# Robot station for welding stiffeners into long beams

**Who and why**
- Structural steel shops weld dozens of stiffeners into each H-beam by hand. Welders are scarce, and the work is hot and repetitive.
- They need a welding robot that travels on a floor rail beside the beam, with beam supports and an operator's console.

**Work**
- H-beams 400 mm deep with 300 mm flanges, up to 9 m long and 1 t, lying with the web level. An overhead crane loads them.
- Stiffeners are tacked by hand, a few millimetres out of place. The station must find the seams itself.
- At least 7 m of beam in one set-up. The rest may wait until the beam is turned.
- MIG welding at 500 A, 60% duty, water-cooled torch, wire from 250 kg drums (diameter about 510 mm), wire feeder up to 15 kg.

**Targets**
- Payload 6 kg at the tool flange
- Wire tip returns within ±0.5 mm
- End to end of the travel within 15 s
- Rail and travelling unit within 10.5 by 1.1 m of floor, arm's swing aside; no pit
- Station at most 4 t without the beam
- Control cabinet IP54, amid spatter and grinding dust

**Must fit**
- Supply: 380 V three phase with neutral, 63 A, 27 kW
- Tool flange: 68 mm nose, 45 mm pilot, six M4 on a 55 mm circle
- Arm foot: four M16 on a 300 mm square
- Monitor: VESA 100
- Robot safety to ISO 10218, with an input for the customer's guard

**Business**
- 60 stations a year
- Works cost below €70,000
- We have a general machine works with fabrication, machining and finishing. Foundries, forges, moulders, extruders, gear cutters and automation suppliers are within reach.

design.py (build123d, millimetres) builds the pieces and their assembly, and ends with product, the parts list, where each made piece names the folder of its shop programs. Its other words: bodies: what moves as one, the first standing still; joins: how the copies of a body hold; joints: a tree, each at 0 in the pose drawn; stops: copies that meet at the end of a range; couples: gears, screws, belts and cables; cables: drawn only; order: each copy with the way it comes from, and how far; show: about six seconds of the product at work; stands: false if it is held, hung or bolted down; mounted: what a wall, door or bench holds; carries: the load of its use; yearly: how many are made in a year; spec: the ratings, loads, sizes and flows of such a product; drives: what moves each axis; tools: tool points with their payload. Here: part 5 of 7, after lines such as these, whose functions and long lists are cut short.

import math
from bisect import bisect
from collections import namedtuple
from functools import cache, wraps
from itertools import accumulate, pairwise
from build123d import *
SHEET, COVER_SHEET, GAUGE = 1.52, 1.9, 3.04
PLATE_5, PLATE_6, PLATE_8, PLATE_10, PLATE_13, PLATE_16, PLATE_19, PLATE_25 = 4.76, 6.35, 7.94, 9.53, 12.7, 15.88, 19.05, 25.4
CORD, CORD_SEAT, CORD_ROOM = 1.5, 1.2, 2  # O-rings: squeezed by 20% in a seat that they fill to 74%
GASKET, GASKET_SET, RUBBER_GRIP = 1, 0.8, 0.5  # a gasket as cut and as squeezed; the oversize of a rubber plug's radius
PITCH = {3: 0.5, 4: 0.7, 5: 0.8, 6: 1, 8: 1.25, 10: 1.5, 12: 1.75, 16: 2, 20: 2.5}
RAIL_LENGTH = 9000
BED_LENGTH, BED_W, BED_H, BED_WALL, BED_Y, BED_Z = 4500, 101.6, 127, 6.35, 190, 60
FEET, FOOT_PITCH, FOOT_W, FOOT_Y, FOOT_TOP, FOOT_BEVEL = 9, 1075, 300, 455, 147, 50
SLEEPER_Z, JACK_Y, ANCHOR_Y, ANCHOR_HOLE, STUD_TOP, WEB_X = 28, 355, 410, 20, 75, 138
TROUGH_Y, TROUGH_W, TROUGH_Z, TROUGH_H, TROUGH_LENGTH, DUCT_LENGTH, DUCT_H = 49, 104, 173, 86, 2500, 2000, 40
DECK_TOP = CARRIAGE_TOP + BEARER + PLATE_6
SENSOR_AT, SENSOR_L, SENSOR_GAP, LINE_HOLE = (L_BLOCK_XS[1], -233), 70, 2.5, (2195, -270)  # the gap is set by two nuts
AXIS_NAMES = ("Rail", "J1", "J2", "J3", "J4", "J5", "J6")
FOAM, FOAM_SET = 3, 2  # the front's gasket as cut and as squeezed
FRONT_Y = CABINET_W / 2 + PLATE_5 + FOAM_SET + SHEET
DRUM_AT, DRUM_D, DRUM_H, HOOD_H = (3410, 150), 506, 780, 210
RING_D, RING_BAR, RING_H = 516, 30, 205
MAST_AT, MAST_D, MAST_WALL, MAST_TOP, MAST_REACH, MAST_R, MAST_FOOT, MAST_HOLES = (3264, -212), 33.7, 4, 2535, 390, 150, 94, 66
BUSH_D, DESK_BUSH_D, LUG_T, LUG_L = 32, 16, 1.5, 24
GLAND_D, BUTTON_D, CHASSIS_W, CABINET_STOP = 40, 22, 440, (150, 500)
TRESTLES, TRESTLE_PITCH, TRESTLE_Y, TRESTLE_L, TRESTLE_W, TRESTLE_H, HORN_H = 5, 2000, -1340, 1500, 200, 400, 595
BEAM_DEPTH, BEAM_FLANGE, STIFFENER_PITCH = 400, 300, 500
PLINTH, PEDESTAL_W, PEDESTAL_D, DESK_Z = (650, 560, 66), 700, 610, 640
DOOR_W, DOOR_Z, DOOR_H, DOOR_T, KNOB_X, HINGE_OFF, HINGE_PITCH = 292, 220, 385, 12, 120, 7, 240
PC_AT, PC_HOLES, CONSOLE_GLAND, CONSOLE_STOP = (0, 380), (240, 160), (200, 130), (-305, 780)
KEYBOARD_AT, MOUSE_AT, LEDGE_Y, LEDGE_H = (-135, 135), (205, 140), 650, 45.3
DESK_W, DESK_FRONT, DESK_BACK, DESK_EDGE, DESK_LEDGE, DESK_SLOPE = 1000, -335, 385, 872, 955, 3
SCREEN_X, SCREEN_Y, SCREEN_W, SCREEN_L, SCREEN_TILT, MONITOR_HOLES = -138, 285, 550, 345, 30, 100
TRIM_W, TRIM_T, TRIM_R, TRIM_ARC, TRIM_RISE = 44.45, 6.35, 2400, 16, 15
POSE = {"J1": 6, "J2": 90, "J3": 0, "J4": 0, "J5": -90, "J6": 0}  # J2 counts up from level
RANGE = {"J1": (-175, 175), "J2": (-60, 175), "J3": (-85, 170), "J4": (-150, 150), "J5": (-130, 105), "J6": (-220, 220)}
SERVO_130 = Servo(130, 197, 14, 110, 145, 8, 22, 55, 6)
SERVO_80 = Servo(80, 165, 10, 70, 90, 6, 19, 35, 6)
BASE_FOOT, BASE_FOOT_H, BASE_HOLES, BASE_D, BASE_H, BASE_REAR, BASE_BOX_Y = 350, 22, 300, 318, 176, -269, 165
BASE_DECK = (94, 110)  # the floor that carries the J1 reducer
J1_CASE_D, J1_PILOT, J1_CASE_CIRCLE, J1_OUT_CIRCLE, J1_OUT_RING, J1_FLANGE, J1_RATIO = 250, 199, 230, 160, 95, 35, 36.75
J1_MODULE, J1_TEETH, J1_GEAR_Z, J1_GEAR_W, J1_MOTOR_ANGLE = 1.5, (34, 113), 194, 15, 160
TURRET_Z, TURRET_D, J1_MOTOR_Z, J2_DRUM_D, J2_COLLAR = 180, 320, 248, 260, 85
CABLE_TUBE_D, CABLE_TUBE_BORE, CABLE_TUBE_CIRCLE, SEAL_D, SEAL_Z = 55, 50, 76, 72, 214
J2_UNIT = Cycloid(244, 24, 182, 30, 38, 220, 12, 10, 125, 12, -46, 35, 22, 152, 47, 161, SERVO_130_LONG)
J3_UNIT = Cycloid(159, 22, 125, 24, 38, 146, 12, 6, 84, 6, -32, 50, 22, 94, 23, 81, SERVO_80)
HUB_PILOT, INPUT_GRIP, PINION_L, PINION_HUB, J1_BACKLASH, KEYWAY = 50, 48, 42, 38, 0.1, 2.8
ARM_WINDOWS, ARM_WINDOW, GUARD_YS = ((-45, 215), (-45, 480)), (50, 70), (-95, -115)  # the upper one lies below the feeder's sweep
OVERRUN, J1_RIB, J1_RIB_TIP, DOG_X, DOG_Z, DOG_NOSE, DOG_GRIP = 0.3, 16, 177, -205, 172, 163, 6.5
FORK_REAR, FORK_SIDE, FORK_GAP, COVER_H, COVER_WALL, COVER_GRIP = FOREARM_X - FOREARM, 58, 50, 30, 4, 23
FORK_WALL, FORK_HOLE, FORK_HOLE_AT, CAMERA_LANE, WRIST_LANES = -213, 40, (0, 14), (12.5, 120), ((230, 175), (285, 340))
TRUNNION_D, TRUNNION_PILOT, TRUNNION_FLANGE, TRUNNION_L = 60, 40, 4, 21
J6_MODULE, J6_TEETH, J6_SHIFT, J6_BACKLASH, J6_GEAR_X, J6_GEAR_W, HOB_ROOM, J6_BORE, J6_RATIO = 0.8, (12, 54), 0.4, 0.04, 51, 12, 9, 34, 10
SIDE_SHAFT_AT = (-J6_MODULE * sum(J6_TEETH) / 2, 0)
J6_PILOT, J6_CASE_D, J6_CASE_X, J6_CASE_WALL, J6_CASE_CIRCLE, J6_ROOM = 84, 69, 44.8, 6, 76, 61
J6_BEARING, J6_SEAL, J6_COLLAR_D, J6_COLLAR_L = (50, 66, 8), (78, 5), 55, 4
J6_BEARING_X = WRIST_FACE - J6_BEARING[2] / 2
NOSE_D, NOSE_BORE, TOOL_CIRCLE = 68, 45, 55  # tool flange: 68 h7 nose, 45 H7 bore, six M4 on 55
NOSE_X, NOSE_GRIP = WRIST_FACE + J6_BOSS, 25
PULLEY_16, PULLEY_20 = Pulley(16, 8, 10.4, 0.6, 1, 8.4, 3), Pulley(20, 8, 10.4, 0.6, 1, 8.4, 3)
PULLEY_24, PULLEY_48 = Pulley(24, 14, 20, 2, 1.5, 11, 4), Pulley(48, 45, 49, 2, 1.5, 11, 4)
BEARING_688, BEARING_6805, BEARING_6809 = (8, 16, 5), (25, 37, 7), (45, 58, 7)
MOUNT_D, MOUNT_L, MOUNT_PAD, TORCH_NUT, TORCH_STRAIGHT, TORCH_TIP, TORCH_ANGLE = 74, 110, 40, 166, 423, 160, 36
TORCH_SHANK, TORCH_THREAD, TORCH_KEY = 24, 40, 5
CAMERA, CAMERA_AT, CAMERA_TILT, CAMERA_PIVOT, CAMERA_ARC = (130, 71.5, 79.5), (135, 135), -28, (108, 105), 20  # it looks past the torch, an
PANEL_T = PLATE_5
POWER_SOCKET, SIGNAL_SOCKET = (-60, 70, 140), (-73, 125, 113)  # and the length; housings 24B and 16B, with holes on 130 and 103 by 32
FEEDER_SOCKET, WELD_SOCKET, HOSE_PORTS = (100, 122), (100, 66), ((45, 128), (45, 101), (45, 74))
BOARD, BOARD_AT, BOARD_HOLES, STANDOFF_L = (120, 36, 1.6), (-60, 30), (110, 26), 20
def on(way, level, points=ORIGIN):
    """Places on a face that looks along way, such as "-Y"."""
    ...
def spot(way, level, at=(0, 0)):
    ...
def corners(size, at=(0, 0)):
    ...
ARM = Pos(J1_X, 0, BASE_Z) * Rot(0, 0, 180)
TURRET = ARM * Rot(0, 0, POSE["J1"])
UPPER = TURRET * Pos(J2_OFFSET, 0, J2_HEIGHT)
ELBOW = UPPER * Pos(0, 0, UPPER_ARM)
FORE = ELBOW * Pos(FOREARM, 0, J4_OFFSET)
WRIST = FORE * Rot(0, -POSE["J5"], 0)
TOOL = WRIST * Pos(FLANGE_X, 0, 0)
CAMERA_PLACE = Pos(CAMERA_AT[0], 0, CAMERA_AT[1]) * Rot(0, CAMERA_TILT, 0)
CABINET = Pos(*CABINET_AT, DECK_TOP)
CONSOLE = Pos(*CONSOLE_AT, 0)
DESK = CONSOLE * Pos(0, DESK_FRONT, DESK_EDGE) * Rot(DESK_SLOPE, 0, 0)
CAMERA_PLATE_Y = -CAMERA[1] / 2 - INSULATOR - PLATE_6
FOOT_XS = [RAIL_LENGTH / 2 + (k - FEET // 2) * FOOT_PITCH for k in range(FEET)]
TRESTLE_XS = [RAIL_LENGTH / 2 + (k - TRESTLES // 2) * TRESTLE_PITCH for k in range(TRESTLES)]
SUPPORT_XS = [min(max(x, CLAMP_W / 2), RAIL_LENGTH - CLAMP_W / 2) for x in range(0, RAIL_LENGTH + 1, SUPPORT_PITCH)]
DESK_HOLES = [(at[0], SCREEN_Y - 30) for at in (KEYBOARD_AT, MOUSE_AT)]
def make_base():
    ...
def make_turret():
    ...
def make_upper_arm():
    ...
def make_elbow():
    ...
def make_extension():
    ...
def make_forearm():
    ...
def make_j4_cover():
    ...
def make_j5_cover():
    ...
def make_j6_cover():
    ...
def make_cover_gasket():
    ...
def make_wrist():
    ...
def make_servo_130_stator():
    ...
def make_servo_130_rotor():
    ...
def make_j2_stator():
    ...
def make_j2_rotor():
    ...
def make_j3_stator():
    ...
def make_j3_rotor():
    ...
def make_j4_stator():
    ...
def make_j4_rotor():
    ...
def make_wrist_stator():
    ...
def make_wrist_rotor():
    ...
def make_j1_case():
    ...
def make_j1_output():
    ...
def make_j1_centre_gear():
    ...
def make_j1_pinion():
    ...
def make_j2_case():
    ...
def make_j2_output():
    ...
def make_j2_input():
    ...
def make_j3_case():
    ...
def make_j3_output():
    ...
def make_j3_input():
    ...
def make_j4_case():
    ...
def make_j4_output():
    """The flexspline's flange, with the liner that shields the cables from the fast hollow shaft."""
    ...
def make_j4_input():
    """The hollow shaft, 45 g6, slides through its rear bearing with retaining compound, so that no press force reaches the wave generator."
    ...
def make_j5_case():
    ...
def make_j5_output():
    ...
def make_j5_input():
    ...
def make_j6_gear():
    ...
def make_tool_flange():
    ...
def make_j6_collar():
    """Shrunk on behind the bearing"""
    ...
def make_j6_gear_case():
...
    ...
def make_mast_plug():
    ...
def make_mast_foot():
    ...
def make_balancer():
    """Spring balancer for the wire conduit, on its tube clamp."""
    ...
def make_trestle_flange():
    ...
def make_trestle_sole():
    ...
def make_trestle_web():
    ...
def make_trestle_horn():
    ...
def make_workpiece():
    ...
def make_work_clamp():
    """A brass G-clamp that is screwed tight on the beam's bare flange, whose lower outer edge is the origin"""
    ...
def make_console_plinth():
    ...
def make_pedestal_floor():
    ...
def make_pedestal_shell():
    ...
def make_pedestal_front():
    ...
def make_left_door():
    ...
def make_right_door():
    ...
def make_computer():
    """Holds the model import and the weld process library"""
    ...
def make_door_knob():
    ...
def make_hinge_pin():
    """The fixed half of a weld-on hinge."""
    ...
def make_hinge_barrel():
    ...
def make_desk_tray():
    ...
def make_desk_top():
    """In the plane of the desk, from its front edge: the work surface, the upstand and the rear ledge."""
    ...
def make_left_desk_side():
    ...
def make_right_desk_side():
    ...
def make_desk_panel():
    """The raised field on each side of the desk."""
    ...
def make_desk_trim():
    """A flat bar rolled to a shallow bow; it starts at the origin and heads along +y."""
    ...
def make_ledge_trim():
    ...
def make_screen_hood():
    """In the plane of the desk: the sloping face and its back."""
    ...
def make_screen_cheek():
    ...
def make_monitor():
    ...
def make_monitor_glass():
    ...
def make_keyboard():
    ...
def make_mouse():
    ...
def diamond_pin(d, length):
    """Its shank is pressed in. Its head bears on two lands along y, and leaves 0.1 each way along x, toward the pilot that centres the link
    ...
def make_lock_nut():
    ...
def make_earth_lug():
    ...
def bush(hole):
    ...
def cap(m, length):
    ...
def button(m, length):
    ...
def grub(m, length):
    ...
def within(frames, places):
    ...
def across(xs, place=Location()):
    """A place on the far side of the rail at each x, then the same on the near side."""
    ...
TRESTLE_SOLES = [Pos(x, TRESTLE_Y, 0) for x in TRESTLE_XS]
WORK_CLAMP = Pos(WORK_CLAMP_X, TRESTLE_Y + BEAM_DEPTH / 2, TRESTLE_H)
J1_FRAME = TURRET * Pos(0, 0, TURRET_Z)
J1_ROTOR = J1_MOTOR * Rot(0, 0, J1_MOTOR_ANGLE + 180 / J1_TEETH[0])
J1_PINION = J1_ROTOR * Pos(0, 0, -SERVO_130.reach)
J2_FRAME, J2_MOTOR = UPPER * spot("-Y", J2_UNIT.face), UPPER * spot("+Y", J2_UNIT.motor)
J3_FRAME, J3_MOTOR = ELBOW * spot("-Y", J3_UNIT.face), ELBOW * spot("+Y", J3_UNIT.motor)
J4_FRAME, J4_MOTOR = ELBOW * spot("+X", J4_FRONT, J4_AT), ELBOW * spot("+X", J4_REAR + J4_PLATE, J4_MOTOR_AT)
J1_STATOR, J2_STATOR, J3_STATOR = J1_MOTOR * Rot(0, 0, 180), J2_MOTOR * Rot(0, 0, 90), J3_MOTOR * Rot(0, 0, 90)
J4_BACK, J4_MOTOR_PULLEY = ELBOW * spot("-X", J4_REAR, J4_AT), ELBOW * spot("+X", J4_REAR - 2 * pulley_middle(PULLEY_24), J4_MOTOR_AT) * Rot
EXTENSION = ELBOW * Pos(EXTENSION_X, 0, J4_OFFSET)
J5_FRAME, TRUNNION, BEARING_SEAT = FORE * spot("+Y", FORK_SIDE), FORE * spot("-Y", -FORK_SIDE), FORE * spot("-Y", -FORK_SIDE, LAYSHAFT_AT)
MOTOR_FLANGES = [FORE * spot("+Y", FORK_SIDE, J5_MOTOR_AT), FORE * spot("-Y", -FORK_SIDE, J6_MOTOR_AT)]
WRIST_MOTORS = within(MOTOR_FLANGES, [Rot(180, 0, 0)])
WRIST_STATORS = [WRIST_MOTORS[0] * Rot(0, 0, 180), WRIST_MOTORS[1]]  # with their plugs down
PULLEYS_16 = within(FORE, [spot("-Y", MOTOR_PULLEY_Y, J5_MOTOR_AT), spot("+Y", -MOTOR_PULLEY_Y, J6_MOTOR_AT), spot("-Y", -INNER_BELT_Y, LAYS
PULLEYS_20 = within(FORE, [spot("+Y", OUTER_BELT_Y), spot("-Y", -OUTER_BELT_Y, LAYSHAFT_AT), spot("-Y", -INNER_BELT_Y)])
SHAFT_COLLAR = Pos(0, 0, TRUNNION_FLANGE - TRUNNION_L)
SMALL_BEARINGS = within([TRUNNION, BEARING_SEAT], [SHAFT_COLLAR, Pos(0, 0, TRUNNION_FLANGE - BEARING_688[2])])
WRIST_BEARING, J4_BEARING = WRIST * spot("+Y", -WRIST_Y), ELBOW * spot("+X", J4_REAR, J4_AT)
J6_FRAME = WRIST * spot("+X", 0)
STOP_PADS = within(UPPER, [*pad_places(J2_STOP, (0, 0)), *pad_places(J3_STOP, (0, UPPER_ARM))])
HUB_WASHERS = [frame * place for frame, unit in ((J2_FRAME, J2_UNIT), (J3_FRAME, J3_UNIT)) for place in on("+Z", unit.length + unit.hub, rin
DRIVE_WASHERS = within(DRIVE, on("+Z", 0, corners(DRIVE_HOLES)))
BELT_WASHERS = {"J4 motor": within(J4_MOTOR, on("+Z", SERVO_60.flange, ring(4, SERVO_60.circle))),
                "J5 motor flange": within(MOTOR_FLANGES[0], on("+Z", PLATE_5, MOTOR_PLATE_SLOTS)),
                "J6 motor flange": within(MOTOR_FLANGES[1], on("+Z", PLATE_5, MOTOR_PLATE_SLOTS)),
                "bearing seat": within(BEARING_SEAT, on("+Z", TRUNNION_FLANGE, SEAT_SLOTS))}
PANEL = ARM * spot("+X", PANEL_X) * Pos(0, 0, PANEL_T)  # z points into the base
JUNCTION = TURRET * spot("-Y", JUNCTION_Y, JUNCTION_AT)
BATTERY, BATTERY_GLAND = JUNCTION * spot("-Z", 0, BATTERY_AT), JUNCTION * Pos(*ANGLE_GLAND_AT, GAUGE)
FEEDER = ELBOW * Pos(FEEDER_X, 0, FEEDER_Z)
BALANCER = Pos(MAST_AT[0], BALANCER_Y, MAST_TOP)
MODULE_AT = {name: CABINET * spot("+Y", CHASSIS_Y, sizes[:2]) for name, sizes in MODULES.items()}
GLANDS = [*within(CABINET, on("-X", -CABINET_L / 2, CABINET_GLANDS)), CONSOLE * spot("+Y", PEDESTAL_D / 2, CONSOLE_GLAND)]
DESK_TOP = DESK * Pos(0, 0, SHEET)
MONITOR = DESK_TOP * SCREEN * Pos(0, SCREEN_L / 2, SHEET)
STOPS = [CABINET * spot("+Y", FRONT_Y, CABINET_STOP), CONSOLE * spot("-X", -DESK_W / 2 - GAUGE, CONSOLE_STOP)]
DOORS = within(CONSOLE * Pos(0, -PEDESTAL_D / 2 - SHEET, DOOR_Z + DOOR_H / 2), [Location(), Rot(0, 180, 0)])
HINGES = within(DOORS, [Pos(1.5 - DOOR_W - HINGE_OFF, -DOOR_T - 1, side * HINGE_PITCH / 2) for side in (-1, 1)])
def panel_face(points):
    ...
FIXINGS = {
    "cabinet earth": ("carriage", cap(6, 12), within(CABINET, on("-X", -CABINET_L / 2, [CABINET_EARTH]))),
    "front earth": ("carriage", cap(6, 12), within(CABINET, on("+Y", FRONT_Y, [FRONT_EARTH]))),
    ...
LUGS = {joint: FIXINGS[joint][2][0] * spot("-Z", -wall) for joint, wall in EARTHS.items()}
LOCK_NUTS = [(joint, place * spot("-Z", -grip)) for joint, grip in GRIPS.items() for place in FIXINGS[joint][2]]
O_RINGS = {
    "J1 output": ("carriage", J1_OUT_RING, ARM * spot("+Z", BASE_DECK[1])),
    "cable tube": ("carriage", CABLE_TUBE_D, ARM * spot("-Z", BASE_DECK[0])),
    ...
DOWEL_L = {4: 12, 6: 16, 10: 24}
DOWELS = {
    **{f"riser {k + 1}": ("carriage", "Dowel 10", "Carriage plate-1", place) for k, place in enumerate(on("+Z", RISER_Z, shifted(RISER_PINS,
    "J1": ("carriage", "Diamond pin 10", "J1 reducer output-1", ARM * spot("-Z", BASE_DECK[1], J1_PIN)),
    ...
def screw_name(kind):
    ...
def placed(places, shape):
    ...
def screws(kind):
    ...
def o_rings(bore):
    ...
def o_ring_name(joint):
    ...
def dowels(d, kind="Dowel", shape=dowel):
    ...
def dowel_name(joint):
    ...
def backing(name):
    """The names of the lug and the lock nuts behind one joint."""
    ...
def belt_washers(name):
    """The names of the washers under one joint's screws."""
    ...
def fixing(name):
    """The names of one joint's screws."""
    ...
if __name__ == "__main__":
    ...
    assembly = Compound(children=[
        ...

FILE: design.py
        CABINET * Pos(0, FRONT_Y - SHEET - FOAM_SET / 2, 0) * make_front_gasket(),  # Front gasket
        CABINET * make_cabinet_front(),  # Cabinet front
        CABINET * make_cabinet_chassis(),  # Cabinet chassis
        *placed([MODULE_AT[f"{axis} drive"] for axis in AXIS_NAMES[:4]], module("Rail drive")),  # Servo drive
        *placed([MODULE_AT[f"{axis} drive"] for axis in AXIS_NAMES[4:]], module("J4 drive")),  # Wrist servo drive
        MODULE_AT["Motion controller"] * module("Motion controller"),  # Motion controller
        MODULE_AT["Power supply"] * module("Power supply"),  # Power supply
        MODULE_AT["Safety relay"] * module("Safety relay"),  # Safety relay

        MODULE_AT["Contactor"] * module("Contactor"),  # Contactor
        *placed(GLANDS, bulkhead(GLAND_D, SHEET)),  # Cable gland
        *placed(within(GLANDS, on("-Z", -SHEET)), panel_nut(GLAND_D)),  # Gland nut
        *placed(STOPS, make_stop_button()),  # Stop button
        *placed([stop * spot("-Z", -wall) for stop, wall in zip(STOPS, (SHEET, GAUGE))], panel_nut(BUTTON_D)),  # Stop button nut
        Pos(*DRUM_AT, DECK_TOP) * make_wire_drum(),  # Wire drum
        Pos(*DRUM_AT, DECK_TOP + DRUM_H) * make_drum_hood(),  # Drum hood
        *placed([Pos(*DRUM_AT, DECK_TOP + z) for z in (0, RING_H - RING_BAR)], make_drum_ring()),  # Drum ring
        *placed([Pos(*DRUM_AT, DECK_TOP) * Rot(0, 0, 90 * k) for k in range(4)], make_ring_post()),  # Ring post
        Pos(*MAST_AT, DECK_TOP) * make_mast_foot(),  # Mast foot
        Pos(*MAST_AT, DECK_TOP) * make_mast(),  # Mast
        spot("+Y", MAST_AT[1] + MAST_REACH, (MAST_AT[0], MAST_TOP)) * make_mast_plug(),  # Mast plug
        BALANCER * make_balancer(),  # Conduit balancer

        ARM * make_base(),  # Base
        ARM * Pos(0, 0, DOG_Z) * make_stop_dog(),  # Stop dog
        *placed(within(ARM, on("+Z", BASE_FOOT_H, corners(BASE_HOLES))), plain_ring(30, 17, 3)),  # Washer M16
        PANEL * make_connector_panel(),  # Connector panel
        *placed(panel_face([POWER_SOCKET]), heavy_connector(POWER_SOCKET[2])),  # Power connector
        *placed(panel_face([SIGNAL_SOCKET]), heavy_connector(SIGNAL_SOCKET[2])),  # Encoder connector
        *placed(panel_face([FEEDER_SOCKET]), make_round_connector()),  # Feeder connector
        *placed(panel_face([WELD_SOCKET]), make_round_connector()),  # Weld connector
        *placed(panel_face(HOSE_PORTS), bulkhead(12, PANEL_T)),  # Hose coupling
        *placed([*within(PANEL, on("+Z", 0, HOSE_PORTS)), BATTERY_GLAND * spot("-Z", -GAUGE)], panel_nut(12)),  # Coupling nut
        *placed(within(PANEL, on("+Z", 0, corners(BOARD_HOLES, BOARD_AT))), make_standoff()),  # Standoff
        PANEL * Pos(*BOARD_AT, STANDOFF_L) * make_brake_board(),  # Brake board
        ARM * Pos(0, 0, BASE_DECK[0]) * make_cable_tube(),  # Cable tube
        J1_FRAME * make_j1_case(),  # J1 reducer case
        ARM * Pos(0, 0, TURRET_Z) * make_j1_output(),  # J1 reducer output
        J1_FRAME * Rot(0, 0, J1_MOTOR_ANGLE) * make_j1_centre_gear(),  # J1 centre gear
        J1_PINION * make_j1_pinion(),  # J1 pinion
        J1_STATOR * make_servo_130_stator(),  # J1 stator
        J1_ROTOR * make_servo_130_rotor(),  # J1 rotor
        TURRET * Pos(0, 0, SEAL_Z) * shaft_seal(CABLE_TUBE_D, SEAL_D, 8),  # J1 seal
        ARM * Pos(0, 0, SEAL_Z + 13) * Rot(0, 0, 90) * make_harness_boot(),  # Harness boot
        TURRET * make_turret(),  # Turret
        JUNCTION * make_junction_lid(),  # Junction lid
        BATTERY * make_battery_pack(),  # Encoder battery
        BATTERY_GLAND * make_angle_gland(),  # Angle gland
        J2_FRAME * make_j2_case(),  # J2 reducer case
        J2_FRAME * make_j2_output(),  # J2 reducer output
        J2_FRAME * make_j2_input(),  # J2 reducer input
        J2_STATOR * make_j2_stator(),  # J2 stator
        J2_MOTOR * make_j2_rotor(),  # J2 rotor
        UPPER * make_upper_arm(),  # Upper arm
        *placed(STOP_PADS, make_stop_pad()),  # Stop pad
        *placed([UPPER * spot("+Y", y, at) for y, at in zip(GUARD_YS, ARM_WINDOWS)], make_window_guard()),  # Window guard
        *placed(HUB_WASHERS + DRIVE_WASHERS, plain_ring(20, 10.5, 2)),  # Washer M10
        *placed([frame * Pos(0, 0, unit.length + unit.hub) for frame, unit in ((J2_FRAME, J2_UNIT), (J3_FRAME, J3_UNIT))], make_hub_cap()),  # Hub cap
        J3_FRAME * make_j3_case(),  # J3 reducer case
        J3_FRAME * make_j3_output(),  # J3 reducer output
        J3_FRAME * make_j3_input(),  # J3 reducer input
        J3_STATOR * make_j3_stator(),  # J3 stator
        J3_MOTOR * make_j3_rotor(),  # J3 rotor
        ELBOW * make_elbow(),  # Elbow
        J4_FRAME * make_j4_case(),  # J4 reducer case
        J4_FRAME * make_j4_output(),  # J4 reducer output
        J4_FRAME * make_j4_input(),  # J4 reducer input
        J4_BEARING * bearing_ring(BEARING_6809, False),  # J4 bearing inner
        J4_BEARING * bearing_ring(BEARING_6809, True),  # J4 bearing outer
        J4_MOTOR * make_j4_stator(),  # J4 stator
        J4_MOTOR * Rot(0, 0, 180) * make_j4_rotor(),  # J4 rotor
        *placed([place for places in BELT_WASHERS.values() for place in places], plain_ring(9, 4.3, 0.8)),  # Washer M4
        J4_MOTOR_PULLEY * make_pulley_24(),  # Pulley 24T
        J4_BACK * make_pulley_48(),  # Pulley 48T
        ELBOW * make_j4_belt(),  # J4 belt
        J4_BACK * make_j4_cover(),  # J4 cover
        ELBOW * make_feeder_bracket(),  # Feeder bracket
        FEEDER * make_wire_feeder(),  # Wire feeder
        EXTENSION * make_extension(),  # Extension
        FORE * make_forearm(),  # Forearm
        FORE * spot("+X", FORK_WALL, FORK_HOLE_AT) * make_fork_bush(),  # Fork bush
        *placed([FORE * spot("-Y", side * (FORK_SIDE + GASKET_SET / 2) + GASKET / 2) for side in (1, -1)], make_cover_gasket()),  # Cover gasket
        J5_FRAME * Pos(0, 0, GASKET_SET) * make_j5_cover(),  # J5 cover
        TRUNNION * Pos(0, 0, GASKET_SET) * make_j6_cover(),  # J6 cover
        *placed(MOTOR_FLANGES, make_motor_flange()),  # Motor flange
        *placed(WRIST_STATORS, make_wrist_stator()),  # Wrist stator
        *placed(WRIST_MOTORS, make_wrist_rotor()),  # Wrist rotor
        *placed(PULLEYS_16, make_pulley_16()),  # Pulley 16T
        *placed(PULLEYS_20, make_pulley_20()),  # Pulley 20T
        FORE * make_j5_belt(),  # J5 belt
        FORE * make_j6_motor_belt(),  # J6 motor belt
        FORE * make_j6_wrist_belt(),  # J6 wrist belt
        J5_FRAME * make_j5_case(),  # J5 reducer case
        WRIST * spot("+Y", FORK_SIDE) * make_j5_output(),  # J5 reducer output
        J5_FRAME * make_j5_input(),  # J5 reducer input
        TRUNNION * make_trunnion(),  # Trunnion
        BEARING_SEAT * make_bearing_seat(),  # Bearing seat
        TRUNNION * SHAFT_COLLAR * make_cross_shaft(),  # Cross shaft
        BEARING_SEAT * SHAFT_COLLAR * make_layshaft(),  # Layshaft
        *placed(SMALL_BEARINGS, bearing_ring(BEARING_688, False)),  # Shaft bearing inner
        *placed(SMALL_BEARINGS, bearing_ring(BEARING_688, True)),  # Shaft bearing outer
        *placed(within([TRUNNION, BEARING_SEAT], [SHAFT_COLLAR * Pos(0, 0, BEARING_688[2])]), plain_ring(10.4, 8.1, TRUNNION_L - 2 * BEARING_688[2])),  # Bearing sleeve
        WRIST_BEARING * bearing_ring(BEARING_6805, False),  # Wrist bearing inner
        WRIST_BEARING * bearing_ring(BEARING_6805, True),  # Wrist bearing outer
        WRIST * make_wrist(),  # Wrist
        J6_FRAME * make_j6_gearbox_case(),  # J6 reducer case
        FORE * make_j6_gearbox_input(),  # J6 reducer input
        J6_FRAME * Pos(*SIDE_SHAFT_AT, 0) * Rot(0, 0, 180 / J6_TEETH[0]) * make_j6_pinion(),  # J6 side shaft
        J6_FRAME * make_j6_gear_case(),  # J6 gear case
        J6_FRAME * Pos(0, 0, J6_CASE_X) * make_wrist_bush(),  # Wrist bush
        J6_FRAME * make_j6_cap(),  # J6 cap
        J6_FRAME * make_j6_gear(),  # J6 gear
        J6_FRAME * Pos(0, 0, J6_BEARING_X - J6_COLLAR_L) * make_j6_collar(),  # J6 collar
        J6_FRAME * Pos(0, 0, J6_BEARING_X) * bearing_ring(J6_BEARING, False),  # J6 bearing inner
        J6_FRAME * Pos(0, 0, J6_BEARING_X) * bearing_ring(J6_BEARING, True),  # J6 bearing outer
        J6_FRAME * Pos(0, 0, NOSE_X - J6_SEAL[1]) * shaft_seal(NOSE_D, *J6_SEAL),  # J6 seal
        J6_FRAME * make_tool_flange(),  # Tool flange
        TOOL * make_collision_mount(),  # Collision mount
        TOOL * make_torch(),  # Torch
        TOOL * make_torch_nut(),  # Torch nut
        TOOL * make_camera_arm(),  # Camera arm
        TOOL * spot("-Y", CAMERA_PLATE_Y) * make_camera_slide(),  # Camera slide
        TOOL * spot("-Y", CAMERA_PLATE_Y + PLATE_6) * make_camera_plate(),  # Camera plate
        TOOL * CAMERA_PLACE * spot("-Y", -CAMERA[1] / 2) * make_camera_insulator(),  # Camera insulator
        TOOL * CAMERA_PLACE * make_camera(),  # Camera

        *placed(TRESTLE_SOLES, make_trestle_sole()),  # Trestle sole
        *placed(within(TRESTLE_SOLES, [Pos(0, 0, TRESTLE_H - PLATE_13)]), make_trestle_flange()),  # Trestle flange
        *placed(TRESTLE_SOLES, make_trestle_web()),  # Trestle web
        *placed(within(Pos(0, TRESTLE_Y, 0), across(TRESTLE_XS)), make_trestle_horn()),  # Trestle horn
        Pos(0, TRESTLE_Y, TRESTLE_H + BEAM_FLANGE / 2) * make_workpiece(),  # Workpiece
        WORK_CLAMP * make_work_clamp(),  # Work clamp

        CONSOLE * make_console_plinth(),  # Console plinth
        CONSOLE * make_pedestal_floor(),  # Pedestal floor
        CONSOLE * make_pedestal_shell(),  # Pedestal shell
        CONSOLE * make_pedestal_front(),  # Pedestal front
        DOORS[0] * Pos(-DOOR_W / 2, 0, 0) * make_left_door(),  # Left door
        DOORS[1] * Pos(-DOOR_W / 2, 0, 0) * make_right_door(),  # Right door
        DOORS[1] * spot("-Y", -DOOR_T, (KNOB_X - DOOR_W / 2, 0)) * make_door_knob(),  # Door knob
        *placed(HINGES, make_hinge_pin()),  # Hinge pin
        *placed(HINGES, make_hinge_barrel()),  # Hinge barrel
        CONSOLE * make_desk_tray(),  # Desk tray
        DESK * make_desk_top(),  # Desk top
        *placed(within(DESK_TOP, on("+Z", 0, DESK_HOLES)), bush(DESK_BUSH_D)),  # Desk bush
        CONSOLE * Pos(-(DESK_W + GAUGE) / 2, 0, 0) * make_left_desk_side(),  # Left desk side
        CONSOLE * Pos((DESK_W + GAUGE) / 2, 0, 0) * make_right_desk_side(),  # Right desk side
        *placed([CONSOLE * Pos(side * (DESK_W / 2 + GAUGE + SHEET / 2), 0, 0) for side in (-1, 1)], make_desk_panel()),  # Desk panel
        *placed([CONSOLE * Pos(side * (DESK_W - TRIM_W) / 2, DESK_FRONT + 10, DESK_EDGE + 7) * Rot(TRIM_RISE, 0, 0) for side in (-1, 1)], make_desk_trim()),  # Desk trim
        DESK_TOP * Pos(0, LEDGE_Y + 38, LEDGE_H) * make_ledge_trim(),  # Ledge trim
        DESK_TOP * Pos(SCREEN_X, SCREEN_Y, 0) * make_screen_hood(),  # Screen hood
        *placed([DESK_TOP * Pos(SCREEN_X + side * (SCREEN_W + GAUGE) / 2, SCREEN_Y, 0) for side in (-1, 1)], make_screen_cheek()),  # Screen cheek
        MONITOR * make_monitor(),  # Monitor
        MONITOR * make_monitor_glass(),  # Monitor glass
        DESK_TOP * Pos(*KEYBOARD_AT, 0) * make_keyboard(),  # Keyboard
        DESK_TOP * Pos(*MOUSE_AT, 0) * make_mouse(),  # Mouse
        CONSOLE * spot("-Y", PEDESTAL_D / 2 - SHEET, PC_AT) * make_computer(),  # Computer

        *o_rings(J1_PILOT),  # O-ring 199
        *o_rings(J2_UNIT.pilot),  # O-ring 182
        *o_rings(J3_UNIT.pilot),  # O-ring 125
        *o_rings(SERVO_130.pilot),  # O-ring 110
        *o_rings(J1_OUT_RING),  # O-ring 95
        *o_rings(SERVO_80.pilot),  # O-ring 70
        *o_rings(CABLE_TUBE_D),  # O-ring 55
        *o_rings(HUB_PILOT),  # O-ring 50
        *dowels(4),  # Dowel 4
        *dowels(6),  # Dowel 6
        *dowels(10),  # Dowel 10
        *dowels(6, "Diamond pin", diamond_pin),  # Diamond pin 6
        *dowels(10, "Diamond pin", diamond_pin),  # Diamond pin 10
        *placed(LUGS.values(), make_earth_lug()),  # Earth lug
        *placed([place for _, place in LOCK_NUTS], make_lock_nut()),  # Lock nut
        *screws(button(5, 10)),  # Button screw M5x10
        *screws(button(6, 12)),  # Button screw M6x12
        *screws(cap(3, 8)),  # Cap screw M3x8
        *screws(cap(3, 10)),  # Cap screw M3x10
        *screws(cap(3, 12)),  # Cap screw M3x12
        *screws(cap(3, 16)),  # Cap screw M3x16
        *screws(cap(4, 8)),  # Cap screw M4x8
        *screws(cap(4, 10)),  # Cap screw M4x10
        *screws(cap(4, 12)),  # Cap screw M4x12
        *screws(cap(4, 16)),  # Cap screw M4x16
        *screws(cap(4, 30)),  # Cap screw M4x30
        *screws(cap(5, 10)),  # Cap screw M5x10
        *screws(cap(5, 12)),  # Cap screw M5x12
        *screws(cap(5, 30)),  # Cap screw M5x30
        *screws(cap(6, 10)),  # Cap screw M6x10
        *screws(cap(6, 12)),  # Cap screw M6x12
        *screws(cap(6, 16)),  # Cap screw M6x16
        *screws(cap(6, 20)),  # Cap screw M6x20
        *screws(cap(6, 25)),  # Cap screw M6x25
        *screws(cap(6, 35)),  # Cap screw M6x35
        *screws(cap(6, 40)),  # Cap screw M6x40
        *screws(cap(6, 60)),  # Cap screw M6x60
        *screws(cap(8, 16)),  # Cap screw M8x16
        *screws(cap(8, 25)),  # Cap screw M8x25
        *screws(cap(8, 30)),  # Cap screw M8x30
        *screws(cap(8, 50)),  # Cap screw M8x50
        *screws(cap(8, 65)),  # Cap screw M8x65
        *screws(cap(10, 30)),  # Cap screw M10x30
        *screws(cap(10, 40)),  # Cap screw M10x40
        *screws(cap(10, 50)),  # Cap screw M10x50
        *screws(cap(12, 25)),  # Cap screw M12x25
        *screws(cap(12, 30)),  # Cap screw M12x30
        *screws(cap(16, 40)),  # Cap screw M16x40
        *screws(cap(16, 50)),  # Cap screw M16x50
        *screws(grub(3, 6)),  # Set screw M3x6
        *screws(grub(4, 8)),  # Set screw M4x8
        *screws(grub(6, 8)),  # Set screw M6x8
        *screws(grub(8, 8)),  # Set screw M8x8
        *screws(grub(8, 10)),  # Set screw M8x10
    ])


# ======== The product

def names(*pieces):
    """Copies by name: "Pin" is Pin-1, ("Pin", 3) is Pin-1 to Pin-3, ("Pin", 4, 6) is Pin-4 to Pin-6."""
    spans = [(p, 1, 1) if isinstance(p, str) else (p[0], 1, p[1]) if len(p) == 2 else p for p in pieces]
    return [f"{name}-{k}" for name, first, last in spans for k in range(first, last + 1)]


def where(frame, *at):
    return [round(v, 3) for v in (frame * Pos(*at or (0, 0, 0))).position]


def toward(frame, *way):
    return [round(v, 6) for v in ((frame * Pos(*way or (0, 0, 1))).position - frame.position).normalized()]


def made(material, finish, *pieces):
    return {name: {"folder": name.lower().replace(" ", "_").replace("-", "_"), "material": material, "finish": finish} for name in pieces}


def thread(male, d, pitch, start, end):
    return {"male": male, "d": d, "pitch": pitch, "from": list(start), "to": list(end)}


def bought(name, grams, finish, material="steel", make=None, threads=()):
    """A bought piece, with the threads that its model has."""
    taps = [f for f in make.features if f.kind == "tap"] if make and make() else []
    return {"bought": name, "grams": grams, "finish": finish, "material": material,
            "threads": [*threads, *(thread(False, f.size, PITCH[f.size], where(f.place), where(f.place, 0, 0, -f.depth - bool(f.more))) for f in taps)]}


def servo_motor(axis, name, grams, finish, case, shaft):
    name = f"AC servo motor {name} with shaft seal, 24 V brake and 17-bit multi-turn encoder"
    return {f"{axis} stator": bought(name, round(0.75 * grams), finish, "aluminium", case), f"{axis} rotor": bought(name, round(0.25 * grams), "steel", make=shaft)}


def joined(how, first, *others):
    return [[first, other, how] for other in names(*others)]


def hinge(name, on_body, moves, frame, way=(0, 0, 1)):
    limits = {"range": [end - POSE[name] for end in RANGE[name]]} if name in RANGE else {}
    return {"name": name, "type": "hinge", "on": on_body, "moves": moves, "at": where(frame), "axis": toward(frame, *way), **limits}


def put(copies, way=None, travel=100):
    return {"put": copies, **({"from": list(way), "travel": travel} if way else {})}


def round_corner(copies, *moves):
    return {"put": copies, "path": [[round(v * travel, 3) for v in way] for way, travel in moves]}


def drive_in(*joints, sunk=10):
    """The steps that drive these joints' screws, one for each direction, and put their nuts on."""
    steps = []
    for joint in joints:
        _, kind, places = FIXINGS[joint]
        ways = {}
        for name, place in zip(fixing(joint), places):
            ways.setdefault(tuple(toward(place)), []).append(name)
        steps += [put(copies, way, kind[2] + sunk) for way, copies in ways.items()]
        steps += [round_corner([name], (toward(places[0], *BELOW), 15), *WAYS_OUT.get(joint, ())) for name in backing(joint)]
    return steps


def lay_ring(joint):
    return put([o_ring_name(joint)], toward(O_RINGS[joint][2]), 20)


def set_dowel(joint):
    return put([dowel_name(joint)], toward(DOWELS[joint][3]), 20)


def anchor(first, last):
    return [put(names((name, first, last)), ABOVE) for name in ("Floor anchor", "Anchor washer", "Anchor nut")]


def group(name, way, travel, *steps):
    return [{"group": name, "steps": list(steps)}, put([f"@{name}"], way, travel)]


ABOVE, BELOW, LEFT, RIGHT, NEAR, FAR = (0, 0, 1), (0, 0, -1), (-1, 0, 0), (1, 0, 0), (0, -1, 0), (0, 1, 0)
AHEAD, BEHIND, MOTOR_SIDE, ARM_SIDE = (toward(TURRET, *way) for way in (RIGHT, LEFT, FAR, NEAR))
WAYS_OUT = {"cabinet earth": ((RIGHT, 35), (FAR, 600)), "console earth": ((ABOVE, 600),), "chain end": ((BELOW, 100), (LEFT, 100), (FAR, 600))}
S235, DC01, A356, AL6061, AL5052 = "mild steel S235", "steel DC01", "aluminium A356", "aluminium 6061-T6", "aluminium 5052-H32"
SLATE, RED, YELLOW, CREAM, CHARCOAL = "#525c59 paint", "#ec4624 paint", "#e6e035 paint", "#d9d2c4 paint", "#303232 paint"
WHITE, SILVER, GREY, BLUE_GREY, ORANGE, BLACK = "#e9e9eb paint", "#b4b3b3 paint", "#686868 paint", "#494d5b paint", "#f28c1c paint", "#1e1e20 plastic"
GEARBOX, CHAIN, GUIDES = "planetary gearbox 100 frame 10:1 with tapered roller bearings", "gliding drag chain 33 x 80 R150", "profile guide size 30 with sealed ball blocks"
J1_REDUCER, J2_REDUCER, J3_REDUCER = "hollow cycloidal reducer 100C 36.75:1 with centre gear", "cycloidal reducer 110E 161:1", "cycloidal reducer 42N 81:1"
J4_REDUCER, J5_REDUCER = "hollow strain wave reducer size 32 50:1 with crossed roller bearing", "strain wave reducer size 17 80:1 with crossed roller bearing"
J6_REDUCER = "right-angle planetary gearbox 32 frame 10:1 with hardened 12-tooth pinion shaft"
WELDER, COOLER = "MIG welding power source 500 A 380 V", "torch water cooler 380 V 370 W with flow switch"
TORCH_NECK = "water-cooled MIG torch neck 500 A, 36 degrees, keyed, with union nut"
RACK_SET, FRICTION_HINGE = "helical rack set, module 2, hardened and ground, with its 30-tooth pinion", "weld-on friction hinge 100"

PIECES = {
    **made(S235, SLATE, "Sleeper", "Foot web", "Foot hood", "Bed tube", "Guide strip", "Rack strip", "Fence", "End bar", "Cover support", "Chain trough", "Duct cover",
           "Chain shelf", "Travel flag"),
    **made(S235, CHARCOAL, "Left end plate", "Right end plate", "Buffer stem", "Riser foot", "Riser column", "Riser gusset", "Riser top", "Outrigger", "Cleaner post",
           "Cleaner plate", "Drum ring", "Ring post", "Feeder bracket"),
    **made(S235, RED, "Rail cover", "Cover clamp"),
    **made(S235, YELLOW, "Skirt", "Deck", "Deck apron", "Deck bearer"),
    **made(S235, CREAM, "Carriage plate", "Pump stand", "Cross duct", "Deck kerb"),
    **made(S235, "blackened steel", "L-block", "Striker", "Drive plate", "Drive cheek", "Gearbox seat"),
    **made("structural steel S355", "blackened steel", "Stop dog"),
    **made(S235, SILVER, "Riser panel", "Mast", "Mast foot", "Connector panel", "Junction lid"),
    **made(S235, WHITE, "Trestle sole", "Trestle flange", "Trestle web", "Trestle horn"),
    **made(S235, ORANGE, "Desk trim", "Ledge trim"),
    **made(DC01, "#b9b1a5 paint", "Cabinet floor", "Cabinet shell", "Cabinet side", "Cabinet roof", "Cabinet front"),
    **made(S235, "#b9b1a5 paint", "Cabinet frame", "Cabinet chassis"),
    **made(DC01, WHITE, "Console plinth", "Pedestal floor", "Pedestal shell", "Pedestal front", "Left door", "Right door", "Desk tray", "Desk top",
           "Left desk side", "Right desk side", "Desk panel", "Screen hood", "Screen cheek"),
    **made("cast iron", CHARCOAL, "Base"),
    **made("cast iron", SILVER, "Turret"),
    **made(f"{A356}-T6", BLUE_GREY, "Upper arm"),
    **made(A356, BLUE_GREY, "Wrist"),
    **made(A356, "#8e8e8e paint", "Elbow"),
    **made(A356, SILVER, "Extension", "J4 cover"),
    **made(A356, WHITE, "Forearm"),
    **made(A356, GREY, "J5 cover", "J6 cover"),
    **made(AL6061, "aluminium", "Motor flange", "Bearing seat", "J6 gear case", "Camera slide", "Camera plate"),
    **made(AL6061, BLUE_GREY, "J6 cap"),
    **made(AL5052, CHARCOAL, "Camera arm"),
    **made("steel C45", "blackened steel", "Trunnion", "Cross shaft", "Layshaft", "Cable tube"),
    **made("steel C45", "steel", "J6 collar"),
    **made("stainless steel 303", "steel", "Tool flange"),
    **made("alloy steel 42CrMo4", "steel", "J1 pinion", "J6 gear"),
    **made("phenolic laminate", "#6b4226 plastic", "Camera insulator"),
    **made("rubber NBR", "black rubber", "Cover gasket"),
    **made("foam", "black rubber", "Front gasket"),
    **made("FR4", "green plastic", "Brake board"),

    **servo_motor("Rail", "130 frame 220 V 2.2 kW 10.5 Nm, 3000 rpm at most,", 11500, CHARCOAL, make_servo_130_stator, make_servo_130_rotor),
    **servo_motor("J1", "130 frame 220 V 1.5 kW 6 Nm, 4000 rpm at most,", 9500, GREY, make_servo_130_stator, make_servo_130_rotor),
    **servo_motor("J2", "130 frame 220 V 2 kW 7.7 Nm, 4000 rpm at most,", 11500, GREY, make_j2_stator, make_j2_rotor),
    **servo_motor("J3", "80 frame 220 V 1 kW 4 Nm, 4000 rpm at most,", 4300, SILVER, make_j3_stator, make_j3_rotor),
    **servo_motor("J4", "60 frame 220 V 200 W 0.64 Nm, 6000 rpm at most,", 1400, BLUE_GREY, make_j4_stator, make_j4_rotor),
    **servo_motor("Wrist", "40 frame 220 V 100 W 0.32 Nm, 6000 rpm at most,", 680, CHARCOAL, make_wrist_stator, make_wrist_rotor),
    "Rail gearbox case": bought(GEARBOX, 6000, GREY, make=make_gearbox_case),
    "Rail gearbox output": bought(GEARBOX, 2400, "steel", make=make_gearbox_output),
    "Rail gearbox input": bought(GEARBOX, 550, "steel"),
    "J1 reducer case": bought(J1_REDUCER, 8500, "steel"),
    "J1 reducer output": bought(J1_REDUCER, 11000, "steel", make=make_j1_output),
    "J1 centre gear": bought(J1_REDUCER, 3100, "steel"),
    "J2 reducer case": bought(J2_REDUCER, 6600, "#2f9a3c paint"),
    "J2 reducer output": bought(J2_REDUCER, 10400, "steel", make=make_j2_output),
    "J2 reducer input": bought(J2_REDUCER, 400, "steel"),
    "J3 reducer case": bought(J3_REDUCER, 2400, "blackened steel"),
    "J3 reducer output": bought(J3_REDUCER, 3550, "steel", make=make_j3_output),
    "J3 reducer input": bought(J3_REDUCER, 350, "steel"),
    "J4 reducer case": bought(J4_REDUCER, 1500, "steel"),
    "J4 reducer output": bought(J4_REDUCER, 1200, "steel", make=make_j4_output),
    "J4 reducer input": bought(J4_REDUCER, 800, "steel"),
    "J5 reducer case": bought(J5_REDUCER, 300, "steel"),
    "J5 reducer output": bought(J5_REDUCER, 190, "steel", make=make_j5_output),
    "J5 reducer input": bought(J5_REDUCER, 60, "steel"),
    "J6 reducer case": bought(J6_REDUCER, 190, "steel"),
    "J6 reducer input": bought(J6_REDUCER, 15, "steel"),

    "J6 side shaft": bought(J6_REDUCER, 65, "steel"),
    **{f"J6 bearing {race}": bought("sealed crossed roller bearing 50x66x8", grams, "steel") for race, grams in (("inner", 24), ("outer", 56))},
    "J6 seal": bought("radial shaft seal 68x78x5", 9, "black rubber", "rubber NBR"),
    "Wrist bush": bought("polyamide cable bush 34 x 30 x 6", 1.3, BLACK, "PA6"),
    **{f"Pulley {kind.teeth}T": bought(f"steel timing pulley HTD 5M, {kind.teeth} teeth, D-bore {kind.bore}", grams, "blackened steel", make=make) for kind, grams, make in (
        (PULLEY_16, 26, make_pulley_16), (PULLEY_20, 44, make_pulley_20), (PULLEY_24, 82, make_pulley_24), (PULLEY_48, 265, make_pulley_48))},
    "Bearing sleeve": bought("ground spacer sleeve 10.4 x 8.1 x 11", 3, "steel"),
    **{f"J4 bearing {race}": bought("sealed ball bearing 6809 45x58x7", 20, "steel") for race in ("inner", "outer")},
    **{f"Wrist bearing {race}": {"bought": "BEARING 6805"} for race in ("inner", "outer")},
    **{f"Shaft bearing {race}": {"bought": "BEARING 688"} for race in ("inner", "outer")},
    **{name: bought(f"timing belt HTD {size}", 20, "black rubber", "rubber CR")
       for name, size in (("J4 belt", "430-5M-10"), ("J5 belt", "700-5M-8"), ("J6 motor belt", "360-5M-8"), ("J6 wrist belt", "560-5M-8"))},
    "J1 seal": bought("radial shaft seal 55x72x8", 30, "black rubber", "rubber NBR"),
    "Hub cap": bought("sealing end cap 50x7", 12, "black rubber", "rubber NBR"),
    **{f"O-ring {bore}": {"bought": f"ORING {bore}x{CORD}", "material": "rubber NBR"} for _, bore, _ in O_RINGS.values()},
    "Fork bush": bought("slit rubber grommet 40 for two cables", 14, "black rubber", "rubber CR"),
    "Washer M4": {"bought": "ISO7089 M4"},
    "Washer M10": bought("hardened washer 10.5 x 20 x 2, 300 HV", 4, "blackened steel"),
    "Washer M16": {"bought": "ISO7089 M16"},
    **{f"Dowel {d}": {"bought": f"ISO2338 {d}x{length}"} for d, length in DOWEL_L.items()},
    "Diamond pin 6": bought("hardened diamond locating pin 6 x 16, shank m6, head f7", 3, "steel"),
    "Diamond pin 10": bought("hardened diamond locating pin 10 x 24, shank m6, head f7", 11, "steel"),
    "Stop pad": bought("polyurethane stop pad 20 x 8 with M6 stud", 6, "red plastic", "TPU", threads=[thread(True, 6, 1, (0, 0, 0), (0, 0, -8))]),
    "Harness boot": bought("slit rubber grommet 58 for several cables", 16, "black rubber", "rubber CR"),
    "Window guard": bought("self-adhesive rubber edge guard 20 x 3, 205 long", 14, "black rubber", "rubber CR"),
    "Power connector": bought("modular heavy-duty connector 24B, 9 poles 40 A and 36 poles 10 A, with hood", 480, GREY, "aluminium"),
    "Encoder connector": bought("heavy-duty connector 16B, 72 poles, with hood", 380, GREY, "aluminium"),
    "Feeder connector": bought("flanged circular connector, 14 poles, with plug", 110, CHARCOAL, "aluminium"),
    "Weld connector": bought("insulated welding socket 500 A with plug", 260, "black rubber", "brass"),
    "Hose coupling": bought("bulkhead hose coupling M12", 25, "brass", "brass", threads=[thread(True, 12, 1.5, (0, 0, 0), (0, 0, -PANEL_T - 7))]),
    "Angle gland": bought("angled cable gland M12", 70, "chrome", "brass", threads=[thread(True, 12, 1.5, (0, 0, 0), (0, 0, -GAUGE - 7))]),
    "Coupling nut": bought("lock nut M12x1.5", 5, "brass", "brass", threads=[thread(False, 12, 1.5, (0, 0, 0), (0, 0, 5))]),
    "Standoff": bought("hexagon standoff M3x20, male and female", 4, "brass", "brass", make_standoff, [thread(True, 3, 0.5, (0, 0, 0), (0, 0, -4))]),
    "Encoder battery": bought("encoder battery pack 3.6 V with protection diode", 70, BLACK, "ABS"),
    "Wire feeder": bought("robot wire feeder, four rolls, 24 V 80 W, with gas solenoid valve", 6000, SILVER, "aluminium"),
    "Collision mount": bought("hollow torch mount with collision sensor", 800, SILVER, "aluminium", make_collision_mount,
                              [thread(True, TORCH_THREAD, 1.5, (MOUNT_L, 0, 0), (MOUNT_L - 20, 0, 0))]),
    "Torch": bought(TORCH_NECK, 800, "#8a8a8a paint", "brass"),
    "Torch nut": bought(TORCH_NECK, 150, "aluminium", "aluminium", threads=[thread(False, TORCH_THREAD, 1.5, (MOUNT_L - 14, 0, 0), (MOUNT_L + 4, 0, 0))]),
    "Camera": bought("3D laser seam camera 24 V", 1010, GREY, "aluminium", make_camera),

    "Levelling foot": bought("levelling foot M16 with hexagon socket", 420, "zinc steel", threads=[thread(True, 16, 2, (0, 0, 14), (0, 0, STUD_TOP))]),
    "Floor anchor": bought("bonded anchor stud M16", 120, "zinc steel", threads=[thread(True, 16, 2, (0, 0, 0), (0, 0, STUD_TOP))]),
    "Anchor washer": {"bought": "ISO7089 M16"},
    "Anchor nut": {"bought": "ISO4032 M16"},
    "Guide": bought(GUIDES, 6700, "steel"),
    "Slider": bought(GUIDES, 900, "steel", make=make_slider),
    "Rack": bought(RACK_SET, 6100, "blackened steel"),
    "Rail pinion": bought(RACK_SET, 750, "steel"),
    "Buffer": bought("cellular polyurethane buffer 63 x 63, 400 J, with M10 stud", 170, "black rubber", "TPU", threads=[thread(True, 10, 1.5, (0, 0, 0), (0, 0, -12))]),
    "Drag chain run": bought(CHAIN, 7500, "#2c2e2e plastic", "PA6"),
    "Drag chain bend": bought(CHAIN, 1900, "#3a3a3a plastic", "PA6"),
    "Service inlet": bought("weld-on service inlet 380 V 63 A with insulated 500 A welding socket, console and guard sockets, gas and air couplings", 2600, CHARCOAL, S235),
    "Work clamp": bought("screw-type welding work clamp 600 A", 1100, "brass", "brass"),
    "Oil pump": bought("electric lubrication pump 2 l 24 V", 3200, "#c9c9cd plastic", "PC"),
    "Sensor box": bought("sensor terminal box with two M12 sockets", 120, WHITE, "aluminium"),
    "Travel sensor": bought("inductive safety sensor M12 24 V, range 4, two channels", 45, "chrome", "brass", threads=[thread(True, 12, 1, (0, 0, 0), (0, 0, SENSOR_L))]),
    "Sensor nut": {"bought": "ISO4035 M12x1"},
    "Foot nut": {"bought": "ISO4035 M16"},
    "Lock nut": {"bought": "ISO7040 M6"},
    "Earth lug": bought("crimp ring terminal M6 with paint-piercing teeth", 5, "zinc steel", "copper"),
    "Cable bush": bought("rubber grommet for a 32 hole", 5, "black rubber", "rubber CR"),
    "Desk bush": bought("rubber grommet for a 16 hole", 2, "#e9e9eb plastic", "rubber EPDM"),
    "Torch cleaner": bought("pneumatic torch cleaning station with reamer, wire cutter and sprayer", 14000, "#cfcdd0 paint", "aluminium"),
    "Cooler case": bought(COOLER, 23000, CHARCOAL),
    "Cooler frame": bought(COOLER, 2000, "#8e1612 plastic", "ABS"),
    "Welder case": bought(WELDER, 53500, CHARCOAL, make=make_welder_case),
    "Welder frame": bought(WELDER, 4000, "#e01c16 plastic", "ABS"),
    "Servo drive": bought("EtherCAT servo drive 220 V, 32 A peak, with braking resistor, brake output and safe torque off", 1600, BLACK, "PC"),
    "Wrist servo drive": bought("EtherCAT servo drive 220 V, 9 A peak, with brake output and safe torque off", 900, BLACK, "PC"),
    "Motion controller": bought("robot motion controller 24 V with I/O and network switch", 1800, SILVER, "aluminium"),
    "Power supply": bought("power supply 220 V to 24 V 10 A with fuse", 1100, SILVER, "aluminium"),
    "Safety relay": bought("safety relay 24 V for four two-channel inputs, with monitored reset and 6 A contacts", 350, "#e8c81e plastic", "PC"),
    "Contactor": bought("mains unit: three-pole breakers 40 A and 20 A, two breakers 6 A, filter and two contactors", 1400, "#c9c9cd plastic", "PC"),
    "Filter fan": bought("filter fan 204 x 204, IP54, 105 m3/h, 24 V 8 W, with finger guard", 800, "#c9c9cd plastic", "ABS", make_filter_fan),
    "Outlet filter": bought("outlet filter 204 x 204, IP54", 300, "#c9c9cd plastic", "ABS", make_outlet_filter),
    "Floor cap": bought("flanged polyamide cap 24 x 10 for a 20 hole", 3, BLACK, "PA6"),
    "Cable gland": bought("cable gland M40 with a sealing insert for its leads", 60, BLACK, "PA6", threads=[thread(True, GLAND_D, 1.5, (0, 0, 0), (0, 0, -SHEET - 7))]),
    "Gland nut": bought("lock nut M40x1.5", 9, BLACK, "PA6", threads=[thread(False, GLAND_D, 1.5, (0, 0, 0), (0, 0, 5))]),
    "Stop button": bought("emergency stop button 22 mm, two channels", 70, "red plastic", "PA6", threads=[thread(True, BUTTON_D, 1, (0, 0, 0), (0, 0, -12))]),
    "Stop button nut": bought("lock nut M22x1", 4, BLACK, "PA6", threads=[thread(False, BUTTON_D, 1, (0, 0, 0), (0, 0, 5))]),
    "Wire drum": bought("welding wire drum 250 kg", 258000, "#9b8f7d paint", "card"),
    "Drum hood": bought("conical drum hood 510", 1100, "white plastic", "PP"),
    "Mast plug": bought("rubber plug for one inch pipe", 8, "black rubber", "rubber EPDM"),
    "Duct spacer": bought("spacer sleeve 12 x 6.4 x 25", 16, "zinc steel"),
    "Conduit balancer": bought("spring balancer 3 kg with tube clamp", 900, GREY, "aluminium", make_balancer),
    "Workpiece": {**bought("H-beam 400 x 300 x 9000 with tacked stiffeners", 960000, WHITE, S235), "prop": True},
    "Door knob": bought("knob 22 with M5 insert", 12, GREY, "PA6", make_door_knob),
    "Hinge pin": bought(FRICTION_HINGE, 75, WHITE, S235),
    "Hinge barrel": bought(FRICTION_HINGE, 35, WHITE, S235),
    "Monitor": bought("industrial monitor 19 inch 220 V", 3200, BLACK, "ABS", make_monitor),
    "Monitor glass": bought("industrial monitor 19 inch 220 V", 480, "white plastic", "glass"),
    "Keyboard": bought("USB keyboard", 800, "#1c2038 plastic", "ABS"),
    "Mouse": bought("USB mouse", 100, BLACK, "ABS"),
    "Computer": bought("industrial PC 220 V 250 W", 5500, CHARCOAL, "aluminium", make_computer),
    **{screw_name(kind): {"bought": f"{kind[0]} M{kind[1]}x{kind[2]}"} for _, kind, _ in FIXINGS.values()},
}

DRIVE_WASHER_COPIES = ("Washer M10", len(HUB_WASHERS) + 1, len(HUB_WASHERS + DRIVE_WASHERS))
BODIES = {
    "ground": [],
    "carriage": names(
        "Carriage plate", ("Slider", 8), ("L-block", 8), ("Striker", 4), ("Skirt", 2), "Deck", "Deck kerb", ("Deck apron", 2), ("Deck bearer", 3),
        "Drive plate", DRIVE_WASHER_COPIES, ("Drive cheek", 2), "Gearbox seat", "Rail gearbox case", "Rail stator",
        "Pump stand", "Oil pump", ("Cross duct", 2), ("Duct spacer", 4), "Sensor box", "Travel sensor", ("Sensor nut", 2), ("Cable bush", 7), "Drag chain bend",
        "Riser foot", "Riser column", ("Riser gusset", 4), "Riser top", "Riser panel",
        "Outrigger", "Chain shelf", "Cleaner post", "Cleaner plate", "Torch cleaner", "Cooler case", "Cooler frame", "Welder case", "Welder frame", "Cabinet floor", "Cabinet shell", "Cabinet side",
        "Cabinet roof", "Cabinet frame", "Floor cap", "Front gasket", "Cabinet front", "Cabinet chassis", ("Servo drive", 4), ("Wrist servo drive", 3), "Motion controller", "Power supply", "Safety relay",
        "Contactor", "Filter fan", "Outlet filter", ("Cable gland", 7), ("Gland nut", 7), "Stop button", "Stop button nut",
        "Wire drum", "Drum hood", ("Drum ring", 2), ("Ring post", 4), "Mast foot",
        "Mast", "Mast plug", "Conduit balancer", "Base", "Stop dog", ("Washer M16", 4), "Connector panel", "Power connector", "Encoder connector", "Feeder connector", "Weld connector",
        ("Hose coupling", 3), ("Coupling nut", 3), ("Standoff", 4), "Brake board", "Cable tube", "J1 reducer output"),
    "rail pinion": names("Rail pinion", "Rail gearbox output"),
    "rail rotor": names("Rail rotor", "Rail gearbox input"),
    "turret": names("Turret", "J1 reducer case", "J1 stator", "J1 seal", "Harness boot", "Junction lid", "Encoder battery", "Angle gland", ("Coupling nut", 4, 4),
                    "J2 reducer case", "J2 stator"),
    "J1 gear": names("J1 centre gear"),
    "J1 rotor": names("J1 rotor", "J1 pinion"),
    "J2 rotor": names("J2 rotor", "J2 reducer input"),
    "upper arm": names("Upper arm", "J2 reducer output", "J3 reducer output", ("Hub cap", 2), ("Washer M10", len(HUB_WASHERS)), ("Stop pad", 4), ("Window guard", 2)),
    "J3 rotor": names("J3 rotor", "J3 reducer input"),
    "elbow": names("Elbow", "J3 reducer case", "J3 stator", "J4 reducer case", "J4 bearing outer", "J4 stator", "J4 belt", "J4 cover", "Feeder bracket", "Wire feeder"),
    "J4 input": names("J4 reducer input", "J4 bearing inner", "Pulley 48T"),
    "J4 rotor": names("J4 rotor", "Pulley 24T"),
    "forearm": names("Forearm", "Extension", "J4 reducer output", "J5 cover", "J6 cover", ("Cover gasket", 2), "Fork bush", ("Motor flange", 2),
                     ("Wrist stator", 2), "J5 belt", "J6 motor belt",
                     "J6 wrist belt", "J5 reducer case", "Trunnion", "Bearing seat", ("Shaft bearing outer", 4), "Wrist bearing inner"),
    "J5 input": ["J5 reducer input-1", "Pulley 20T-1"],
    "J5 rotor": ["Wrist rotor-1", "Pulley 16T-1"],
    "J6 rotor": ["Wrist rotor-2", "Pulley 16T-2"],
    "J6 layshaft": ["Layshaft-1", "Bearing sleeve-2", "Pulley 20T-2", "Pulley 16T-3", *names(("Shaft bearing inner", 3, 4))],
    "J6 input": ["Cross shaft-1", "Bearing sleeve-1", "Pulley 20T-3", "J6 reducer input-1", *names(("Shaft bearing inner", 2))],
    "wrist": names("Wrist", "J5 reducer output", "Wrist bearing outer", "J6 reducer case", "J6 gear case", "Wrist bush", "J6 cap", "J6 bearing outer", "J6 seal"),
    "J6 side shaft": names("J6 side shaft"),
    "flange": names("Tool flange", "J6 gear", "J6 collar", "J6 bearing inner", "Collision mount", "Torch", "Torch nut",
                    "Camera arm", "Camera slide", "Camera plate", "Camera insulator", "Camera"),
    "left door": names("Left door", ("Hinge barrel", 2)),
    "right door": names("Right door", "Door knob", ("Hinge barrel", 3, 4)),
}
for joint, (body, _, _) in FIXINGS.items():
    BODIES[body] += fixing(joint) + backing(joint) + belt_washers(joint)
for joint, (body, _, _) in O_RINGS.items():
    BODIES[body].append(o_ring_name(joint))
for joint, (body, *_) in DOWELS.items():
    BODIES[body].append(dowel_name(joint))

STRIPS = names(("Guide strip", 2), ("Rack strip", 2))
WEB_XS = [x + side * WEB_X for side in (-1, 1) for x in FOOT_XS]
SUPPORTS = len(SUPPORT_XS)
JOINS = [  # all welds are MAG fillets, stitched on sheet; sealant then closes every seam of the cabinet
    *([f"Foot web-{k + 1}", other, "weld"] for k, x in enumerate(WEB_XS) for other in (
        f"Sleeper-{k % FEET + 1}", f"Bed tube-{1 + (x > BED_LENGTH)}", f"Bed tube-{3 + (x > BED_LENGTH)}",
        f"Chain trough-{1 + (x > TROUGH_LENGTH)}" if x < 2 * TROUGH_LENGTH else f"Duct cover-{1 + (x > RAIL_LENGTH - DUCT_LENGTH)}")),
    *([f"Bed tube-{k}", other, "weld"] for k in range(1, 5) for other in (STRIPS[k - 1], f"End bar-{2 - k % 2}")),
    ["Bed tube-1", "Bed tube-2", "weld"], ["Bed tube-3", "Bed tube-4", "weld"], ["Service inlet-1", "Bed tube-4", "weld"],
    *([f"Fence-{k + 1}", strip, "weld"] for k, strip in enumerate(STRIPS + STRIPS[2:])),
    *joined("weld", "Left end plate-1", ("Buffer stem", 2)), ["Travel flag-1", "Bed tube-3", "weld"], ["Travel flag-2", "Bed tube-4", "weld"],
    *([f"Cover support-{side * SUPPORTS + k + 1}", STRIPS[2 * side + (x > BED_LENGTH)], "weld"] for side in (0, 1) for k, x in enumerate(SUPPORT_XS)),
    *joined("weld", "Drive plate-1", ("Drive cheek", 2)), *joined("weld", "Gearbox seat-1", ("Drive cheek", 2)),
    *joined("weld", "Deck-1", ("Deck apron", 2), ("Deck bearer", 3), "Deck kerb", "Drum ring"),
    *joined("weld", "Drum ring-1", ("Ring post", 4)), *joined("weld", "Drum ring-2", ("Ring post", 4)),
    *joined("weld", "Riser column-1", "Riser foot", "Riser top", ("Riser gusset", 4), "Outrigger"),
    *joined("weld", "Riser foot-1", ("Riser gusset", 4)),
    *joined("weld", "Riser top-1", ("Riser gusset", 4), "Riser panel"),
    *joined("weld", "Cleaner post-1", "Outrigger", "Cleaner plate"), ["Chain shelf-1", "Outrigger-1", "weld"],
    *joined("weld", "Cabinet shell-1", "Cabinet floor", "Cabinet roof", "Cabinet frame", "Cabinet chassis"),
    *joined("weld", "Cabinet side-1", "Cabinet floor", "Cabinet roof", "Cabinet frame", "Cabinet shell"),
    ["Mast-1", "Mast foot-1", "weld"], ["Conduit balancer-1", "Mast-1", "clamp"], ["Mast plug-1", "Mast-1", "press"],
    ["Wire drum-1", "Deck-1", "rests"], ["Drum hood-1", "Wire drum-1", "rests"],
    *([f"Trestle web-{k}", other, "weld"] for k in range(1, TRESTLES + 1) for other in (f"Trestle sole-{k}", f"Trestle flange-{k}", f"Trestle horn-{k}", f"Trestle horn-{k + TRESTLES}")),
    *joined("rests", "Workpiece-1", ("Trestle flange", TRESTLES)), ["Work clamp-1", "Workpiece-1", "clamp"],
    *joined("weld", "Pedestal floor-1", "Console plinth", "Pedestal shell", "Pedestal front"),
    *joined("weld", "Pedestal front-1", "Pedestal shell", ("Hinge pin", 4)),
    *joined("weld", "Left door-1", ("Hinge barrel", 2)), *joined("weld", "Right door-1", ("Hinge barrel", 3, 4)),
    *joined("weld", "Desk tray-1", "Pedestal shell", "Left desk side", "Right desk side"),
    *joined("weld", "Desk top-1", "Left desk side", "Right desk side", "Ledge trim", ("Screen cheek", 2)),
    *joined("weld", "Screen hood-1", ("Screen cheek", 2)),
    ["Desk trim-1", "Left desk side-1", "weld"], ["Desk trim-2", "Right desk side-1", "weld"],
    ["Desk panel-1", "Left desk side-1", "weld"], ["Desk panel-2", "Right desk side-1", "weld"],
    ["Keyboard-1", "Desk top-1", "rests"], ["Mouse-1", "Desk top-1", "rests"],
    *joined("press", "Riser column-1", ("Cable bush", 6)), ["Cable bush-7", "Carriage plate-1", "press"], *joined("press", "Desk top-1", ("Desk bush", 2)),
    ["Fork bush-1", "Forearm-1", "press"], *joined("press", "Turret-1", "J1 seal", "Harness boot"), *joined("press", "Upper arm-1", ("Hub cap", 2)),
    *joined("glue", "Upper arm-1", ("Window guard", 2)), ["Floor cap-1", "Cabinet floor-1", "glue"],
    *([dowel_name(joint), host, "glue" if joint == "J5" else "press"] for joint, (_, _, host, _) in DOWELS.items()),
    ["J6 seal-1", "J6 cap-1", "press"], ["Wrist bush-1", "J6 gear case-1", "press"], *joined("press", "J6 gear-1", "J6 bearing inner", "J6 collar"),
    ["J4 bearing outer-1", "Elbow-1", "press"], ["J4 bearing inner-1", "J4 reducer input-1", "glue"],
    ["Wrist bearing outer-1", "Wrist-1", "press"], ["Wrist bearing inner-1", "Trunnion-1", "press"],
    *joined("glue", "Trunnion-1", ("Shaft bearing outer", 2)), *joined("glue", "Bearing seat-1", ("Shaft bearing outer", 3, 4)),
    *joined("press", "Cross shaft-1", ("Shaft bearing inner", 2)), *joined("press", "Layshaft-1", ("Shaft bearing inner", 3, 4)),
]
